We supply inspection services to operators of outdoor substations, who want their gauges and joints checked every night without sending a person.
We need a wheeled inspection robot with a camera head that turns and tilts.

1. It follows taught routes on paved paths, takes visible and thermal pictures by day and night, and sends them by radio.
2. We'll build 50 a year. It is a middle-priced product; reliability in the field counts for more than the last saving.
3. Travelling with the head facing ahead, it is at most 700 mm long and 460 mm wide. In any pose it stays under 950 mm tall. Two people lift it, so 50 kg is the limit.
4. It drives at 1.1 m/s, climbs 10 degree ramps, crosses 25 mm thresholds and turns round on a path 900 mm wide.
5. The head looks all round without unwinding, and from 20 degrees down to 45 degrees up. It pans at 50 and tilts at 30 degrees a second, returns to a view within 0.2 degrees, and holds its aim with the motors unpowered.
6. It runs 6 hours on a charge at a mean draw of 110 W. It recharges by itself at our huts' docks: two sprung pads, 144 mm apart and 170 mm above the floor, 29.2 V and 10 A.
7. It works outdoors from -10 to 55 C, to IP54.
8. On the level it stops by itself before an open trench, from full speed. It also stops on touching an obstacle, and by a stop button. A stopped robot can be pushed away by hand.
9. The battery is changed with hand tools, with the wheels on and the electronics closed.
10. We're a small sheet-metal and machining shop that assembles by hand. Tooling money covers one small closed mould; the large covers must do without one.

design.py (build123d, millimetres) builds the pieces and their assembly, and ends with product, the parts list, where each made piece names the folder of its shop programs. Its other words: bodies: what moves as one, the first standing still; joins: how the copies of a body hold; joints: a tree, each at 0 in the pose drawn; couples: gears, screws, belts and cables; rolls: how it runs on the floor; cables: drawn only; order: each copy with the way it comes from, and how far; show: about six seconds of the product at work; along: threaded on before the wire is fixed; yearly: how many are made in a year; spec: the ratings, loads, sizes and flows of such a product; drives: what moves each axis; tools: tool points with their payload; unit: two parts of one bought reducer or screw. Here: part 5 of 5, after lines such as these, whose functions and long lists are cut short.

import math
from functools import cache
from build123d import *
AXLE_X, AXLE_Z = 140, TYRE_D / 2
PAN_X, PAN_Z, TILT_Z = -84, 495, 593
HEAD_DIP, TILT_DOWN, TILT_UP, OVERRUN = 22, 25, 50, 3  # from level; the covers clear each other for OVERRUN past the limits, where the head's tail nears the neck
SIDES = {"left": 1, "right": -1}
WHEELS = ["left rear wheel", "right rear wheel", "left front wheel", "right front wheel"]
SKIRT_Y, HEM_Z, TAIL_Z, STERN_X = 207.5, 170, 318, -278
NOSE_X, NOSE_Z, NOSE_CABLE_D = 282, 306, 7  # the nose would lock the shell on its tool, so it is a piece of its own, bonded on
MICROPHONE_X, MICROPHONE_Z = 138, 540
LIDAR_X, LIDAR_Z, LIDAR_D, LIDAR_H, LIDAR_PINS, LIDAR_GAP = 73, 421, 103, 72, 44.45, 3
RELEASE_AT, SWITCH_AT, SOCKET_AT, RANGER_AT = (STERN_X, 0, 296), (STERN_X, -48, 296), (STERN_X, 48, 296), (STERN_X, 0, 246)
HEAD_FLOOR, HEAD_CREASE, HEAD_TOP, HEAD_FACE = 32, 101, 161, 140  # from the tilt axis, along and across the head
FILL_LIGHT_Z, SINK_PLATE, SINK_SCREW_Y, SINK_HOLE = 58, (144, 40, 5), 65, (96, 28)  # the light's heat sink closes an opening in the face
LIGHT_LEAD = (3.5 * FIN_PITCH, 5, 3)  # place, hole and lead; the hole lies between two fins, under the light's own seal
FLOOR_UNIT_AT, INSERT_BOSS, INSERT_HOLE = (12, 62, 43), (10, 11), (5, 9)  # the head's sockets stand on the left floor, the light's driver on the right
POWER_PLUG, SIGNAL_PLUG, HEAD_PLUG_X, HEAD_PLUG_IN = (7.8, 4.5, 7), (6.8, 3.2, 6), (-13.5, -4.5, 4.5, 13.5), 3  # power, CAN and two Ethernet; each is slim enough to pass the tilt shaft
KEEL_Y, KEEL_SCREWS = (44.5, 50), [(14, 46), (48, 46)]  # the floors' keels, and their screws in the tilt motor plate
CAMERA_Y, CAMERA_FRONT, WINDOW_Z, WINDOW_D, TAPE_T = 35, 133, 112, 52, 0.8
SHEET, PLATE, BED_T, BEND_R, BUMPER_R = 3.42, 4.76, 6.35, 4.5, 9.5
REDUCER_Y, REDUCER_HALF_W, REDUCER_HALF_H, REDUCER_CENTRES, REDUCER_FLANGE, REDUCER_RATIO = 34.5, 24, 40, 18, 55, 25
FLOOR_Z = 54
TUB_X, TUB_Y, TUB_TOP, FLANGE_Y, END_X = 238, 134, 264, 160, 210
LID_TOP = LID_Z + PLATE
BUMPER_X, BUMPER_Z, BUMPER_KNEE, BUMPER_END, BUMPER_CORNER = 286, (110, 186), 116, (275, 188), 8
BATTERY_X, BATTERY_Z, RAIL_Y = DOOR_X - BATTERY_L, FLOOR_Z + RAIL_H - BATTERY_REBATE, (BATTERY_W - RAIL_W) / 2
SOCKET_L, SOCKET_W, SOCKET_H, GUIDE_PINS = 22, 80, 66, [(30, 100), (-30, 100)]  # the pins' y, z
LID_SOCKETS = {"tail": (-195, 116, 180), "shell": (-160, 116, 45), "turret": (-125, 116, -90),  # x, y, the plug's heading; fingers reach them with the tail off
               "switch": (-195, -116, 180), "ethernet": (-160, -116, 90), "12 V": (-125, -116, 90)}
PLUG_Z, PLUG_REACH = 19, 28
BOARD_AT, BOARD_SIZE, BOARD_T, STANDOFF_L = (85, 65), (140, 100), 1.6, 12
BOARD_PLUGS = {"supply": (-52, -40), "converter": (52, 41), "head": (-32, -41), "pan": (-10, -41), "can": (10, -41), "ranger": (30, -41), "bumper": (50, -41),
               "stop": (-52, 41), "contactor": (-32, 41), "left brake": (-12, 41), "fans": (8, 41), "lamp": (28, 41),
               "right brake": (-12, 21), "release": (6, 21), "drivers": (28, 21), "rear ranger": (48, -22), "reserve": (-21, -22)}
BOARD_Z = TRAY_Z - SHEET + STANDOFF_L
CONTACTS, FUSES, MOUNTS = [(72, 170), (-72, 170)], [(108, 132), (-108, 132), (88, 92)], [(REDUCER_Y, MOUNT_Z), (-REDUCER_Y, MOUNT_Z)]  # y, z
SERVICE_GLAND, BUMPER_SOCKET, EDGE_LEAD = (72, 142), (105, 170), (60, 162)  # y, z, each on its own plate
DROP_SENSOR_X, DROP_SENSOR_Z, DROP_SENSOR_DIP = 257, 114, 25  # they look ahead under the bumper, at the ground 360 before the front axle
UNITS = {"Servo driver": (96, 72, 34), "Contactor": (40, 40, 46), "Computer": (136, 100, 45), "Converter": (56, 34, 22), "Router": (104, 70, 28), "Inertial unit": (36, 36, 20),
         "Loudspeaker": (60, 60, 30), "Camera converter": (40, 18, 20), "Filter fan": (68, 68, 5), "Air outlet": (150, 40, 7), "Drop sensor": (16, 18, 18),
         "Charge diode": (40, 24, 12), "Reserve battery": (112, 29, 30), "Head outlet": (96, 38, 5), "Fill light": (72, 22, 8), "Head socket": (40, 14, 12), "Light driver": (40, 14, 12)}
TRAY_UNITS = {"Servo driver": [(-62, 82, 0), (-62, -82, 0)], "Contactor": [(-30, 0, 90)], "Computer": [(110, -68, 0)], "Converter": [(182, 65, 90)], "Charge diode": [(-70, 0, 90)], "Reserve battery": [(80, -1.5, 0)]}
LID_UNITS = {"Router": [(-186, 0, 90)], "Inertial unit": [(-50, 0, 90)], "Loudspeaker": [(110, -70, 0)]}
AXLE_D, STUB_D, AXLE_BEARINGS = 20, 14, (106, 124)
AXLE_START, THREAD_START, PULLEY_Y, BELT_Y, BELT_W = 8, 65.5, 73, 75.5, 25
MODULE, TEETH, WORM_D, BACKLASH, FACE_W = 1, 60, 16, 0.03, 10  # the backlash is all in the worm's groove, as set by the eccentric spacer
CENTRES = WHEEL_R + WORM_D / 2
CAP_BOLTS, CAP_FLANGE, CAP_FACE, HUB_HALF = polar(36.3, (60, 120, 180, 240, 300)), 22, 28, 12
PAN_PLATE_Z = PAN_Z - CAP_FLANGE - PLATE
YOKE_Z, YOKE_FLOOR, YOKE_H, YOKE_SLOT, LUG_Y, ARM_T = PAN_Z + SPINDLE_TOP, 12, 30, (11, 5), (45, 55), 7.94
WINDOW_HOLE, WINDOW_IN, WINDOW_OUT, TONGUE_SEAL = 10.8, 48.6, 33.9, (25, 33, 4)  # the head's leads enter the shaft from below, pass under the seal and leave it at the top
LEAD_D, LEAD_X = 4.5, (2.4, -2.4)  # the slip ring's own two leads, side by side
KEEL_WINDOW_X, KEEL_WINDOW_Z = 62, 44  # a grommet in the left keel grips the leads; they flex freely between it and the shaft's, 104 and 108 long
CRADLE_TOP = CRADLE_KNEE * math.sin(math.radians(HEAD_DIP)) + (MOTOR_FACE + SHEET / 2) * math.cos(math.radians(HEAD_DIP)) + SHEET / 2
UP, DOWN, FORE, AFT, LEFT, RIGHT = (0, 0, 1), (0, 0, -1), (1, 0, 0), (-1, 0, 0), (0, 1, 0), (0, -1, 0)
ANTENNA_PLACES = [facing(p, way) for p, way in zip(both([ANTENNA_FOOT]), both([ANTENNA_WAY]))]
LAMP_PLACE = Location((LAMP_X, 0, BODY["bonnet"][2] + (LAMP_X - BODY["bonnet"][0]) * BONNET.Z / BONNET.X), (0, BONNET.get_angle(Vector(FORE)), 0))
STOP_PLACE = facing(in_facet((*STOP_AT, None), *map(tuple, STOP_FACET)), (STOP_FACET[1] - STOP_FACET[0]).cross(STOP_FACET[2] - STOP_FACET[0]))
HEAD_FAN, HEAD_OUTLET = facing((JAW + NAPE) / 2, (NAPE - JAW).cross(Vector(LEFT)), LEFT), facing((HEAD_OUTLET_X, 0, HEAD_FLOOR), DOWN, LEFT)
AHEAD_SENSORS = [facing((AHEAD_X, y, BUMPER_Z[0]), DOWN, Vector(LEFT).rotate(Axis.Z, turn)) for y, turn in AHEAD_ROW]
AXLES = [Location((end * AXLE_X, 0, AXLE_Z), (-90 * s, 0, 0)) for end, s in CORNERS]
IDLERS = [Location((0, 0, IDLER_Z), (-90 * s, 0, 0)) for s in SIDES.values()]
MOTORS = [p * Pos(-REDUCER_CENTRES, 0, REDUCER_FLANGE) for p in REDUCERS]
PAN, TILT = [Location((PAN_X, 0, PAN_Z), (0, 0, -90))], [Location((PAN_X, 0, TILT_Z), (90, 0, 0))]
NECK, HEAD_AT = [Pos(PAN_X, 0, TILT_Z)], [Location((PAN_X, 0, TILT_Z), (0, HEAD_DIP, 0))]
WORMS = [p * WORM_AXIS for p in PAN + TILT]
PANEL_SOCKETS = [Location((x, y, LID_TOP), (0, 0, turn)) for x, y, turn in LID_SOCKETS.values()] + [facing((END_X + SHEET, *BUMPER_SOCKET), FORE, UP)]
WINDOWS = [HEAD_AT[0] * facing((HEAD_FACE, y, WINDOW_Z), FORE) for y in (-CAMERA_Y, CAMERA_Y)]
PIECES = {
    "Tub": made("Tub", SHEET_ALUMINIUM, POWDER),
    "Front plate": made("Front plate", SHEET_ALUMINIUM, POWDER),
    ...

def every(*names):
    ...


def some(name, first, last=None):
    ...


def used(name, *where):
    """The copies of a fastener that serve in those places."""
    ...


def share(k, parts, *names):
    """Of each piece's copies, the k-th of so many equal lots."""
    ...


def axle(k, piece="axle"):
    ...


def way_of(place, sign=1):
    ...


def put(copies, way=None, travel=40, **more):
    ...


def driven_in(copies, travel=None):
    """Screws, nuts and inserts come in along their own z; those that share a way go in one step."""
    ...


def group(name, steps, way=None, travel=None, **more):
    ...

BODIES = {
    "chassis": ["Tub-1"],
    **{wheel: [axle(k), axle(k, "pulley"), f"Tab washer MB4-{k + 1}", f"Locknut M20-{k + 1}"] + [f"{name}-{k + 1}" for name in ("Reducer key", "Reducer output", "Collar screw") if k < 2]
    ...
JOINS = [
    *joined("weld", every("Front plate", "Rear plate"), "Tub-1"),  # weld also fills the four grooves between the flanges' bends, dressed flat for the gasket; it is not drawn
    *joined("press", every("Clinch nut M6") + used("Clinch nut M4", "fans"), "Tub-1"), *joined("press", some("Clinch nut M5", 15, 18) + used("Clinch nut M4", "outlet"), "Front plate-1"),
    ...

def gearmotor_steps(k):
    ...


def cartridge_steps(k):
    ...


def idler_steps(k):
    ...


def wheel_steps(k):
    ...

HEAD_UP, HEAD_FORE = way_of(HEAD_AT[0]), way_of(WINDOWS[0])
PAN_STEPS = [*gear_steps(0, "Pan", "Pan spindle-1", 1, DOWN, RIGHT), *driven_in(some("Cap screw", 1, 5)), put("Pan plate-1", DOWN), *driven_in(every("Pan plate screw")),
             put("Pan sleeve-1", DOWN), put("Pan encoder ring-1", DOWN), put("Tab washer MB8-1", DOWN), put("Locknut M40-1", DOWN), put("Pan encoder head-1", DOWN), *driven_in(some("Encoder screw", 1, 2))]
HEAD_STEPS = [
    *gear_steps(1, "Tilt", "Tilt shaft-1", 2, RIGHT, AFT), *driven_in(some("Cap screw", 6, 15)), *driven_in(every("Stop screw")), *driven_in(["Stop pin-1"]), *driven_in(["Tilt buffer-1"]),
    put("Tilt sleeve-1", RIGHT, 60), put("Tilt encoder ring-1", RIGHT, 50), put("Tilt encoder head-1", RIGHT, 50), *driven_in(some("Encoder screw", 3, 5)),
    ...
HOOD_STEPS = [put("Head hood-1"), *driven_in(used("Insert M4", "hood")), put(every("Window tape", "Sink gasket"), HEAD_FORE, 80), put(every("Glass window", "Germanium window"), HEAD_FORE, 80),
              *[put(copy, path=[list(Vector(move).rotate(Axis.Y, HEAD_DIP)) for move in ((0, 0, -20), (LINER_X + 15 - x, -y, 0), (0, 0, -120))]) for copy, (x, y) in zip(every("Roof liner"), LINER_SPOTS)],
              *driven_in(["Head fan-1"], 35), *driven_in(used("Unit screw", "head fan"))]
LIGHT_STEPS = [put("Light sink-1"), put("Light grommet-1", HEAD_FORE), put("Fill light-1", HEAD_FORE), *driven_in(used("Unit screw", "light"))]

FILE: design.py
SHELF_STEPS = [put("Shelf-1"), put(every("Lidar dowel"), UP), put("Shelf grommet-1", UP), put(every("Short post"), UP), *driven_in(some("Post screw", 9, 12)),
               put(every("Slip ring stator", "Slip ring rotor"), UP), *driven_in(every("Slip ring screw")), put("Slip ring bush-1", UP), put(every("Long post"), DOWN), *driven_in(some("Post screw", 5, 8)),
               *group("pan unit", PAN_STEPS, UP, 60), *driven_in(some("Post screw", 13, 16)), put("Spindle grommet-1", UP), put("Lidar-1", UP, 80), *driven_in(["Lidar screw-1"])]
LID_STEPS = [put("Lid-1"), *driven_in(some("Clinch nut M5", 1, 10)), *driven_in(some("Panel socket", 1, 6), 20), *driven_in(some("Panel nut M16", 4, 9), 20), put(every(*LID_UNITS), UP), *driven_in(used("Unit screw", "lid")),
             *group("turret frame", SHELF_STEPS, UP, 50), *driven_in(some("Sealing washer M6", 11, 14)), *driven_in(some("Post screw", 1, 4)), *driven_in(["Angle plug-3", "Angle plug-5", "Angle plug-6"])]
TRAY_STEPS = [put("Tray-1"), *driven_in(some("Clinch nut M5", 11, 14) + used("Clinch nut M4", "tray")), put(every("Standoff"), DOWN), put("Tray grommet-1", UP), put("Power board-1", UP), *driven_in(every("Board screw")),
              put(every(*TRAY_UNITS), UP, 60), *driven_in(used("Unit screw", "tray"))]
SHELL_STEPS = [
    put("Main shell-1"), put("Sensor nose-1", FORE), put(every("Shell bracket"), DOWN, 110), *driven_in(some("Insert M5", 1, 8)), put("Ultrasonic sensor-1", FORE),
    *group("turret", [put("Turret cover-1"), *driven_in(used("Insert M4", "turret")), put("Microphone-1", FORE)], UP, 30), *driven_in(every("Turret screw")),
    *driven_in(every("Antenna socket"), 30), *driven_in(some("Panel nut M16", 1, 2)), *driven_in(["Lamp collar-1"]), *driven_in(["Status lamp-1", "Stop button-1"], 40), *driven_in(some("Panel nut M22", 1, 2), 40)]
TAIL_STEPS = [put("Tail cover-1"), *driven_in(some("Insert M5", 9, 12)), put(every("Release button", "Main switch", "Service socket") + ["Ultrasonic sensor-2"], AFT, 45),
              *driven_in(some("Panel nut M22", 3, 4) + ["Panel nut M16-3"], 40)]
BATTERY_STEPS = [put("Battery door-1"), put("Door gasket-1", AFT), put(some("Gasket spacer", 11, 14), AFT), put("Battery-1", AFT), *driven_in(some("Sealing washer M6", 9, 10)), *driven_in(every("Battery screw"))]
BUMPER_STEPS = [put("Bumper bar-1"), put("Sensor ledge-1", AFT), put(every("Bumper bracket", "Right bumper bracket"), AFT), *driven_in(some("Bumper screw", 1, 4)), put("Safety edge-1", FORE), *driven_in(every("Drop sensor")), *driven_in(used("Unit screw", "bumper"))]
ORDER = [
    put("Tub-1"), put(every("Front plate", "Rear plate"), UP, 220), *driven_in(every("Clinch nut M6") + some("Clinch nut M5", 15, 18) + used("Clinch nut M4", "fans", "outlet")),
    # Insulators and contacts are bedded in sealant, which is not drawn
    put(every("Contact insulator"), AFT), put(every("Charging contact"), AFT, 100), *driven_in(every("Insulating washer"), 20), *driven_in(every("Contact nut")),
    *driven_in(every("Contact lug")), *driven_in(every("Lug nut")), *driven_in(every("Cable gland")), *driven_in(every("Gland nut"), 60),
    *driven_in(every("Main fuse", "Board fuse", "Charge fuse") + ["Panel socket-7"], 40), *driven_in(some("Panel nut M22", 5, 7) + ["Panel nut M16-10"], 40),
    put(every("Battery rail"), UP, 220), put("Battery socket-1", UP, 220), *driven_in(some("Sealing washer M6", 1, 6)), *driven_in(every("Belly screw")), *gearmotor_steps(0), *gearmotor_steps(1),
    *[step for k in range(4) for step in cartridge_steps(k)], *idler_steps(0), *idler_steps(1),
    *driven_in(every("Filter fan", "Air outlet"), 35), *driven_in(used("Unit screw", "tub")), *group("electronics", TRAY_STEPS, UP, 80), *driven_in(every("Sealing washer M5")), *driven_in(every("Tray screw")),
    put("Lid gasket-1", UP), put(some("Gasket spacer", 1, 10), UP), *group("lid", LID_STEPS, UP, 40),
    *[put(some("Lid screw", 4 * k + 1, 4 * k + 4), path=[[0, 0, -25], [0, 60 * s, 0]]) for k, s in enumerate(SIDES.values())], *[put(f"Lid screw-{n}", path=[[0, 0, -25], [70 * s, 0, 0]]) for n, s in ((9, 1), (10, -1))],
    *group("body", SHELL_STEPS, UP, 370), put("Angle plug-2", path=[[0, 0, 14], [0, 20, 0], [-150, 0, 0]]), put(["Angle plug-1", "Angle plug-4"], path=[[0, 0, 14], [-110, 0, 0]]),
    *group("tail", TAIL_STEPS, AFT, 100), *driven_in(every("Shell washer"), 80), *driven_in(every("Shell screw"), 100), *driven_in(every("Antenna")),
    # The head comes with its floors and seals on, and its hood off. A cord draws the slip ring's leads through the tilt shaft, one after the other, and their slack is taken up as the head is lowered.
    put("Yoke base-1", UP), *driven_in(every("Yoke screw")), *group("camera head", HEAD_STEPS, UP, 60), *driven_in(every("Arm screw")),
    # With the shaft's grommets in, a second cord draws the leads forward under the motor plate and out through the keel, as far as their marks.
    put("Window liner-1", UP, 60), put("Window liner-2", path=[[0, 0.6, -9], [-60, 0, 0]]), put("Window liner-3", LEFT), put(every("Power plug", "Signal plug"), HEAD_UP),
    *group("hood", HOOD_STEPS, HEAD_UP, 150), *driven_in(some("Head screw", 13, 14)), *group("light", LIGHT_STEPS, HEAD_FORE, 40), *driven_in(every("Sink screw")),
    put("Left neck cover-1", LEFT, 100), put("Right neck cover-1", RIGHT, 100), *driven_in(every("Cheek screw")), *driven_in(every("Pivot cap"), 25),
    *group("battery drawer", BATTERY_STEPS, FORE, 380), *driven_in(every("Door screw")), put("Angle plug-7", path=[[16, 0, 0], [0, 0, -40], [90, 0, 0]]), *group("bumper", BUMPER_STEPS, path=[[0, 0, -20], [100, 0, 0]]), *driven_in(some("Bumper screw", 5, 8)),
    *[step for k in range(4) for step in wheel_steps(k)]]


def cable(d, colour, *stops, bend=4):
    """A cable along straight runs with bends of three diameters or more. A body's name puts the points after it on that body."""
    body, marks = "chassis", []
    for stop in stops:
        body, marks = (stop, marks) if isinstance(stop, str) else (body, marks + [(body, Vector(stop))])
    runs = [b - a for (_, a), (_, b) in zip(marks, marks[1:])]
    through = [(*marks[0], runs[0])]
    for k, ((body, corner), a, b) in enumerate(zip(marks[1:], runs, runs[1:])):
        room = min(a.length * (0.48 if k else 0.9), b.length * (0.48 if k < len(runs) - 2 else 0.9))
        back = min(max(bend * d * math.tan(math.radians(a.get_angle(b)) / 2), 2), room)
        through += [(body, corner - a.normalized() * back, a), (body, corner + b.normalized() * back, b)]
    through.append((*marks[-1], runs[-1]))
    return {"d": d, "finish": f"{colour} rubber", "through": [[body, [round(v, 2) for v in p], [round(v, 3) for v in way.normalized()]] for body, p, way in through]}


def plug(name, z=250):
    """Up from one of the board's plugs."""
    x, y = (a + b for a, b in zip(BOARD_AT, BOARD_PLUGS[name]))
    return (x, y, BOARD_Z + BOARD_T), (x, y, z)


def spot(place, *point):
    return tuple((place * Pos(*point)).position)


def in_head(*point):
    return spot(HEAD_AT[0], *point)


def under(name, z=232):
    """Up into one of the lid's sockets."""
    return (*LID_SOCKETS[name][:2], z), (*LID_SOCKETS[name][:2], LID_TOP - 16)


def out_of(name, run=18):
    """Out of the angle plug on one of the lid's sockets, or on the bumper's."""
    place = PANEL_SOCKETS[[*LID_SOCKETS, "bumper"].index(name)]
    return spot(place, PLUG_REACH, 0, PLUG_Z), spot(place, PLUG_REACH + run, 0, PLUG_Z)


def through_neck(colour, off, plugs, bend=3.1):
    """From the slip ring up the spindle, across the yoke, in an S through the tilt shaft, forward in a free bow under the motor plate, and through the keel to its two plugs."""
    x, (socket_x, y, z) = PAN_X + off, FLOOR_UNIT_AT
    end, low, top = socket_x + sum(plugs) / 2, KEEL_WINDOW_Z - off, 114 + 2 * off
    bow_y, rise_y = CAP_FACE, KEEL_Y[1] + 17 + off
    on_neck = cable(LEAD_D, colour, "neck", (x, 0, LIDAR_Z + 49), (x, 0, YOKE_Z + 11.5), (x, WINDOW_IN + 0.8, YOKE_Z + 8), (x, WINDOW_IN + 0.8, TILT_Z - 4.6),
                    (x, WINDOW_OUT - 0.7, TILT_Z + 3.1), (x, WINDOW_OUT - 0.3, TILT_Z + 13), bend=bend)
    on_head = cable(LEAD_D, colour, "head", in_head(KEEL_WINDOW_X - 16, bow_y, low), in_head(KEEL_WINDOW_X, bow_y, low), in_head(KEEL_WINDOW_X, rise_y, low),
                    in_head(KEEL_WINDOW_X, rise_y, top), in_head(end, y, top), in_head(end, y, z + UNITS["Head socket"][2] + 2), bend=bend)
    return {**on_neck, "through": on_neck["through"] + on_head["through"]}


# 25.6 V, 40 A: battery, its socket, main fuse, contactor, both servo drivers (15 A each, 30 A peak; 6 mm2).
# Precharge: a transistor on the board feeds the drivers' bus for 0.5 s through 30 ohm and a PTC. The contactor closes only if the bus has risen; with both off the bus is dead, which shows a welded contact.
# 25.6 V, 10 A: from behind the main fuse through the board's fuse and the main switch to the power board (1.5 mm2). With the switch off the contactor is open too.
# 25.6 V from the board's fused outlets: converter (5 A); head by the slip ring (2 A: the cameras' 12 V converter, the light's driver and the head's fan); lamp, fans and drop sensors (2 A).
# 25.6 V behind the second stop relay: tilt motor by its own ring of the slip ring (3 A), pan motor (2 A). The board reads this rail to find a welded contact.
# Stop button, first contact: the enable inputs of both servo drivers and both steppers. The drivers ramp to rest at 9 N m a side at most (0.3 s on the level), and the worms hold the head.
# Stop button, second contact: two relays on the board, which capacitors hold for about 1 s more; one then cuts the contactor's coil and both brakes, the other both steppers (stop category 1). The cameras stay on.
# The tilt driver's current is held to what the head's weight asks plus 3 N m, which is 60 N in the gap over the neck, and it backs off 10 degrees if the head lags. At rest the steppers carry no current.
# The drop sensors see an edge 360 before the front axle; from 1.26 m/s the robot stands within 260, with 50 ms of delay. Down ramps it is held to 1.1 m/s.
# The five that look level ahead stop the drives at 360, which is 340 before the safety edge; from rest the robot may creep on at 0.1 m/s.
# The zoom camera's lamp output switches and dims the fill light at its driver. The head's fan runs above 35 C; about 12 m3/h keeps the head within 5 degrees of the air outside.
# Safety edge: the drivers' forward-limit inputs. Pressed, it stops them and bars forward travel only, so the robot can back off. Within 1 m of what lidar or rangers see, and in reverse, speed is held to 0.1 m/s.
# With the battery flat, the release button feeds both brakes (8 W each) from the reserve battery, which charges from the board's rail through a diode and a resistor.
# The release button lifts both brakes while it is held, and the reducers then turn back by hand. Once lifted, the brakes are held at half voltage. The battery's thermistor starts the fans, and its film warms it before a charge in frost.
# 12 V, 8 A from the converter: computer, router, lidar, inertial unit. 5 V, 0.6 A from the board: its controller and both ultrasonic rangers.
# Each drive motor has a power cable and a Hall and encoder cable to its driver, and a brake cable to the board. Each ring encoder goes to its stepper's own driver.
# CAN links computer, board, battery, drivers, drop sensors, inertial unit and steppers; Ethernet links router, computer, lidar and, by the slip ring, both cameras. Microphone and loudspeaker go to the computer.
# 29.2 V, 10 A from the dock: plus contact, charge fuse (15 A), ideal diode, main fuse, battery (4 mm2). The diode keeps the contacts dead off the dock, and blocks a dock that is wired the wrong way round.
# M12 sockets: "switch" T-coded, 12 A; "turret" Y-coded, with head, tilt, pan and return on its 6 A poles; "ethernet" X-coded; A-coded are "shell" (17 poles), "12 V" (12), "tail" and the bumper's (8).
SOCKET_TOP, FUSE_END = (BATTERY_X - SOCKET_L / 2, FLOOR_Z + SOCKET_H), 32 - END_X - SHEET
MOTOR_X, MOTOR_Y, LUG_X, LUG_Z = -AXLE_X - REDUCER_CENTRES, REDUCER_Y + 30, 20.8 - END_X, CONTACTS[0][1] + 15
AHEAD_LEADS = [spot(place, 0, -9, 9) for place in AHEAD_SENSORS]  # the middle of each sensor's back
CABLES = [
    cable(6, "red", (SOCKET_TOP[0], -20, SOCKET_TOP[1]), (SOCKET_TOP[0], -20, 166), (-100, -90, 166), (FUSE_END, -112, 172), (FUSE_END, -112, 143)),
    cable(6, "red", (FUSE_END - 10, -108, 143), (FUSE_END - 10, -108, 196), (-140, -84, 186), (-110, -50, 176), (-108, -6, 176), (-108, -5, 230), (-50, -5, 232)),
    cable(3, "red", (FUSE_END - 18, -104, 143), (FUSE_END - 18, -100, 222), (-202, -60, 226), (-202, 60, 226), (FUSE_END - 18, 100, 222), (FUSE_END - 18, 104, 143)),
    cable(3, "red", (FUSE_END - 10, 108, 143), (FUSE_END - 10, 108, 232), (-202, 60, 236), (-202, -70, 236), *under("switch", 234)),
    cable(3, "red", *out_of("switch", 12), (-232, -48, 296), (STERN_X + 34, -48, 296)),
    cable(3, "red", *under("switch", 236)[::-1], (-140, -96, 248), (-90, -40, 250), (10, -30, 248), (31, 25, 244), (31, 25, BOARD_Z + BOARD_T)),
    cable(6, "black", (SOCKET_TOP[0], 20, SOCKET_TOP[1]), (SOCKET_TOP[0], 20, 150), (-104, 5, 180), (-104, 5, 228), (-98, 46, 230)),
    cable(6, "black", (-62, 46, 224), (-62, -46, 224)),
    # charging: plus contact, fuse, diode, the contactor's battery terminal; the minus contact joins the drivers' return
    cable(4, "red", (LUG_X, -CONTACTS[0][0], LUG_Z), (-170, -CONTACTS[0][0], LUG_Z), (-170, -86, 152), (FUSE_END - 8, -86, 130), (FUSE_END - 8, -FUSES[2][0], FUSES[2][1] + 11)),
    cable(4, "red", (FUSE_END - 18, -FUSES[2][0], FUSES[2][1] + 11), (FUSE_END - 18, -86, 199), (-134, -74, 198), (-113, -58, 186), (-103, -9, 186), (-103, -9, 221), (-82, -14, 214)),
    cable(4, "red", (-58, -12, 214), (-50, -12, 214)),
    cable(4, "black", (LUG_X, CONTACTS[0][0], LUG_Z), (-140, CONTACTS[0][0], LUG_Z), (-140, CONTACTS[0][0], 226), (-110, CONTACTS[0][0], 226)),
    *[lead for s in SIDES.values() for lead in (
        cable(6, "red", (-30, s * 20, 230), (-30, s * 46, 230)),
        cable(7, "orange", (-110, s * 104, 216), (MOTOR_X - 8, s * 104, 212), (MOTOR_X - 8, s * MOTOR_Y, 212)),
        cable(5, "green", (-110, s * 92, 232), (MOTOR_X - 16, s * 92, 232), (MOTOR_X - 16, s * MOTOR_Y, 232)),
        cable(4, "black", spot(ANTENNA_PLACES[s < 0], 0, 0, -18), spot(ANTENNA_PLACES[s < 0], 0, 0, -54), (-186, s * 52, 287)),
        cable(3, "black", *out_of("bumper", 12), (DROP_SENSOR_X, s * 142, 210), (DROP_SENSOR_X, s * 142, DROP_SENSOR_Z + 8.5)))],
    cable(3, "black", (-14, 52, 226), (8, 44, 240), (35, 25, 246), (35, 25, BOARD_Z + BOARD_T)),
    cable(3, "blue", *plug("contactor", 246), (8, 60, 248), (6, 17, 236), (-10, 16, 236)),
    cable(4, "blue", *plug("left brake", 254), (-110, 52, 252), (MOTOR_X + 30, 50, 250)),
    cable(4, "blue", *plug("right brake", 258), (20, -30, 258), (-110, -50, 252), (MOTOR_X + 30, -50, 250)),
    cable(4, "yellow", *plug("drivers", 240), (4, 80, 232), (-14, 80, 232)), cable(4, "yellow", (-76, 46, 236), (-76, -46, 236)),
    cable(3, "blue", *plug("fans", 246), (-70, 34, 248), (-98, 6, 236), (-98, 6, 192), (-60, 84, 192), (-46, 112, 186), (-30, 112, 186)),
    cable(3, "blue", (-98, 6, 212), (-98, -2, 192), (-60, -84, 192), (-46, -112, 186), (-30, -112, 186)),
    cable(4, "yellow", *plug("stop", 248), (-112, 102, 248), *under("shell")),
    cable(3, "black", *plug("lamp", 252), (-100, 106, 252), *under("shell")), cable(3, "black", *plug("ranger", 250), (0, 96, 250), (-100, 98, 250), *under("shell")),
    cable(3, "black", (42, -22, 244), (10, -20, 244), (0, 90, 247), (-100, 96, 246), *under("shell")),
    cable(3, "yellow", *plug("release", 255), (-100, 92, 255), (-168, 98, 246), *under("tail", 230)), cable(3, "black", *plug("rear ranger", 255), (0, 88, 255), (-100, 90, 255), (-168, 96, 246), *under("tail", 230)),
    cable(4.5, "black", *plug("head", 246), (10, 123, 236), (-96, 123, 236), (-125, 120, 236), under("turret")[1]),
    cable(4, "black", *plug("pan", 250), (10, 123, 241), (-96, 123, 241), (-125, 118, 238), under("turret")[1]),
    cable(4, "yellow", *plug("bumper", 246), (160, 100, 246), (192, 112, 240), (207, 112, 222), (207.5, 110, 196), (174, 108, 196), (174, *BUMPER_SOCKET), (END_X + SHEET - 16, *BUMPER_SOCKET)),
    cable(4, "yellow", *out_of("bumper", 16), (256, 80, 212), (264, *EDGE_LEAD), (BUMPER_X + BED_T, *EDGE_LEAD)),
    cable(2.5, "black", *out_of("bumper", 12), (250, 105, 210), (250, 105, 101), (250, *AHEAD_LEADS[-1][1:]), AHEAD_LEADS[-1]),
    *[cable(2.5, "black", (250, y, z), (x, y, z)) for x, y, z in AHEAD_LEADS[:-1]],
    cable(4, "red", *plug("converter", 246), (182, 84, 246), (182, 84, 229)),
    cable(2.5, "red", *plug("reserve", 230), (64, 13, 230)),
    cable(4, "black", (182, 46, 229), (182, 46, 248), (196, -24, 240), (178, -26, 236)),
    cable(4, "black", (176, 42, 229), (176, 40, 246), (150, 4, 244), (20, -6, 244), (10, -123, 236), (-96, -123, 236), (-125, -120, 236), under("12 V")[1]),
    cable(3, "violet", *plug("can", 244), (95, -18, 240)),
    cable(3, "violet", (42, -84, 232), (-14, -84, 232)), cable(3, "violet", (-86, -46, 238), (-86, 46, 238)),
    cable(3, "violet", (-92, -46, 226), (-98, -6, 226), (-98, -6, 170), (SOCKET_TOP[0], -6, 140), (SOCKET_TOP[0], -6, SOCKET_TOP[1])),
    cable(5, "grey", (42, -100, 236), (20, -100, 236), (-10, -102, 248), (-112, -102, 248), *under("ethernet", 228)),
    cable(5, "grey", *out_of("ethernet", 12), (-160, -52, 290)),
    cable(4, "black", *out_of("12 V"), (-128, -36, 290), (-151, -32, 290)), cable(3, "violet", *out_of("12 V"), (-110, -10, 284), (-68, -10, 282)),
    cable(3, "black", *out_of("12 V", 38), (-60, -44, 300), (30, -80, 292), (80, -76, 290)),
    cable(4, "yellow", *out_of("shell", 14), spot(STOP_PLACE, 0, 0, -56), spot(STOP_PLACE, 0, 0, -36)),
    cable(3, "black", *out_of("shell", 10), (-100, 124, 282), (40, 110, 284), (140, 10, 288), spot(LAMP_PLACE, 0, 0, -40), spot(LAMP_PLACE, 0, 0, -18)),
    cable(3, "black", *out_of("shell", 10), (-100, 124, 282), (40, 110, 284), (190, 30, 284), (225, 0, NOSE_Z - 4), (NOSE_X - 14, 0, NOSE_Z - 4)),
    cable(3, "black", *out_of("shell", 10), (-100, 124, 282), (-60, 120, 283), (-8, 80, 320), (-5, 80, LIDAR_Z), (-5, 72, 505), (20, 30, 530), (70, 0, MICROPHONE_Z - 2), (MICROPHONE_X - 16, 0, MICROPHONE_Z - 2)),  # taped to the turret's wall
    cable(3, "yellow", *out_of("tail", 12), (-230, 0, 300), (STERN_X + 34, 0, 296)),
    cable(3, "black", *out_of("tail", 12), (-246, 40, 284), (-248, 20, 254), (-250, 0, RANGER_AT[2]), (STERN_X + 14, 0, RANGER_AT[2])),

    cable(5, "black", (LIDAR_X - LIDAR_D / 2, 0, LIDAR_Z + 12), (-16, 4, LIDAR_Z + 16), (-18, 4, 350), (-130, 16, 318), (-170, 16, 318), (-170, 16, 299)),
    cable(4, "black", *out_of("turret", 30), (-14, -6, 380), (-14, -6, 432), (6, -36, 452), (6, -38, 474)),
    cable(2.5, "black", (PAN_X + 12, -44, PAN_PLATE_Z - 3), (-50, -44, PAN_PLATE_Z - 6), (-10, -46, 458), (-8, -46, 474)),
    cable(4.5, "black", *out_of("turret", 40), (PAN_X + 3, 0, 370), (PAN_X + 3, 0, LIDAR_Z)),
    cable(4.5, "grey", (-178, -12, 299), (-178, -12, 322), (-130, -10, 324), (PAN_X - 3, 0, 360), (PAN_X - 3, 0, LIDAR_Z)),
    through_neck("black", LEAD_X[0], HEAD_PLUG_X[:2]), through_neck("grey", LEAD_X[1], HEAD_PLUG_X[2:]),
    # from the head's sockets: tilt motor, Ethernet, converter, fan and the light's driver
    cable(3.5, "black", "head", in_head(-8, 60, 52), in_head(-26, 60, 52), in_head(-26, 58, 96), in_head(-6, 50, 104), in_head(-4, 28.2, 104)),
    cable(3.5, "grey", "head", in_head(32, 65, 52), in_head(50, 65, 52), in_head(48, 62, 90), in_head(42, 44, 116), in_head(CAMERA_FRONT - 72, CAMERA_Y, 116)),
    cable(3, "grey", "head", in_head(90, CAMERA_Y - 23, 124), in_head(90, 25 - CAMERA_Y, 124)),
    cable(2.5, "black", "head", in_head(32, 59, 52), in_head(56, 57, 52), in_head(56, 54, 94), in_head(54, 1, 96), in_head(74, 1, 96)),
    cable(2, "blue", "head", in_head(-8, 66, 52), in_head(-30, 66, 54), in_head(-34, 72, 138), in_head(-78, 62, 132), spot(HEAD_AT[0] * HEAD_FAN, 56, 14, -20), spot(HEAD_AT[0] * HEAD_FAN, 30, 14, -20)),
    cable(2, "black", "head", in_head(74, -4, 90), in_head(36, -4, 92), in_head(36, -59, 92), in_head(26, -60, 74), in_head(26, -60, 55)),
    cable(2, "yellow", "head", in_head(CAMERA_FRONT - 89, -52, 110), in_head(14, -62, 110), in_head(14, -62, 55)),
    *[cable(2, "black", "head", in_head(x, 1, CRADLE_TOP + 20), in_head(x, 1, 114), in_head(x, y, 114)) for x, y in ((84, CAMERA_Y - 23), (104, 25 - CAMERA_Y))],
    cable(LIGHT_LEAD[2], "black", "head", in_head(32, -59, 52), in_head(56, -57, 54), in_head(66, -55, 71), in_head(88, -LIGHT_LEAD[0], 68), in_head(112, -LIGHT_LEAD[0], FILL_LIGHT_Z), in_head(HEAD_FACE + SINK_PLATE[2], -LIGHT_LEAD[0], FILL_LIGHT_Z)),
    cable(2.5, "black", "head", (PAN_X + 1, -30.5, TILT_Z + 25), (PAN_X + 1, -33, TILT_Z + 60), (PAN_X - 8, -20, TILT_Z + 106), (PAN_X + CENTRES - 28.2, -10, TILT_Z + 108)),
    cable(4, "grey", (STERN_X + 20, SOCKET_AT[1], SOCKET_AT[2]), (-240, SOCKET_AT[1], SOCKET_AT[2]), (-221, 42, 290)),
    # the service lead, from the socket to the battery's protection board; it hangs in a loop behind the tail
    cable(4, "black", (STERN_X - 12, SOCKET_AT[1], SOCKET_AT[2]), (-306, 42, 286), (-326, 0, 268), (-322, -56, 244), (-294, -52, 196), (-272, -56, 146), (-250, -SERVICE_GLAND[0], SERVICE_GLAND[1]),
          (-100, -SERVICE_GLAND[0], SERVICE_GLAND[1]), (SOCKET_TOP[0], -64, 112), (SOCKET_TOP[0], -SOCKET_W / 2, 110))]


def hinge(name, on_body, place, axis, **more):
    return {"name": name, "type": "hinge", "on": on_body, "moves": more.pop("moves", name), "at": list(place.position), "axis": list(axis), **more}


product = {
    "name": "Wheeled substation inspection robot",
    "yearly": 50,
    "pieces": PIECES,
    "bodies": BODIES,
    "joins": JOINS,
    "joints": [
        *[hinge(wheel, "chassis", place * Pos(0, 0, AXLE_BEARINGS[1]), LEFT) for wheel, place in zip(WHEELS, AXLES)],
        *[hinge(f"{side} rotor", "chassis", place, UP) for side, place in zip(SIDES, MOTORS)],
        *[hinge(f"{side} idler", "chassis", place * Pos(0, 0, BELT_Y + BELT_W / 2), LEFT) for side, place in zip(SIDES, IDLERS)],
        hinge("pan", "chassis", PAN[0], UP, moves="neck", range=[-180, 180]),  # the slip ring lets it turn on without end
        hinge("tilt", "neck", TILT[0], RIGHT, moves="head", range=[HEAD_DIP - TILT_DOWN, HEAD_DIP + TILT_UP]),
        hinge("pan worm", "chassis", WORMS[0], way_of(WORMS[0])),
        hinge("tilt worm", "head", WORMS[1], way_of(WORMS[1]))],
    "couples": [
        *[couple for k, side in enumerate(SIDES) for couple in (
            {"follows": f"{side} rotor", "drive": WHEELS[k], "ratio": REDUCER_RATIO, "between": share(k, 2, "Reducer input", "Reducer output"), "unit": True},
            {"follows": WHEELS[k + 2], "drive": WHEELS[k], "between": [axle(k + 2, "pulley"), axle(k, "pulley")], "belt": f"Belt-{k + 1}"},
            {"follows": f"{side} idler", "drive": WHEELS[k], "between": [f"Idler roller-{k + 1}", axle(k, "pulley")], "belt": f"Belt-{k + 1}", "crossed": True})],
        {"follows": "pan worm", "drive": "pan", "ratio": -TEETH, "between": ["Worm-1", "Pan worm wheel-1"]},
        {"follows": "tilt worm", "drive": "tilt", "ratio": TEETH, "between": ["Worm-2", "Tilt worm wheel-1"]}],
    "drives": [
        *[{"joint": WHEELS[k], "by": share(k, 2, "Drive motor stator", "Drive motor rotor"), "rated": 12, "peak": 25, "speed": 720, "brake": True} for k in range(2)],
        {"joint": "pan", "by": every("Pan motor stator", "Pan motor rotor"), "rated": 3, "peak": 6, "speed": 60},
        {"joint": "tilt", "by": every("Tilt motor stator", "Tilt motor rotor"), "rated": 6, "peak": 12, "speed": 40}],
    "rolls": {"along": list(FORE), "wheels": [[wheel, f"Tyre-{k + 1}"] for k, wheel in enumerate(WHEELS)]},
    "tools": [{"on": "Glass window-1", "at": list(WINDOWS[0].position), "payload_kg": 0}],  # it carries only its own cameras
    "cables": CABLES,
    "order": ORDER,
    "show": [{"move": {"roll": 500}, "seconds": 1.5}, {"move": {"pan": -70, "tilt": 45}, "seconds": 1.3}, {"light": True, "seconds": 0.4},
             {"move": {"pan": 120, "tilt": 65}, "seconds": 2}, {"move": {"pan": 0, "tilt": 0, "roll": 0}, "seconds": 1.8}],
    # The tub, the gear cases and the head are sealed; the other covers shed rain and drain downward, past units that are sealed themselves
    "spec": {"grams": 45000, "volts": 25.6, "watts": 110, "run_hours": 6, "ip": 54, "celsius": [-10, 55], "use": "vehicle, outdoor",
             "mates": [["Pan motor flange-1", "NEMA 17"], ["Tilt motor plate-1", "NEMA 23"]]}}
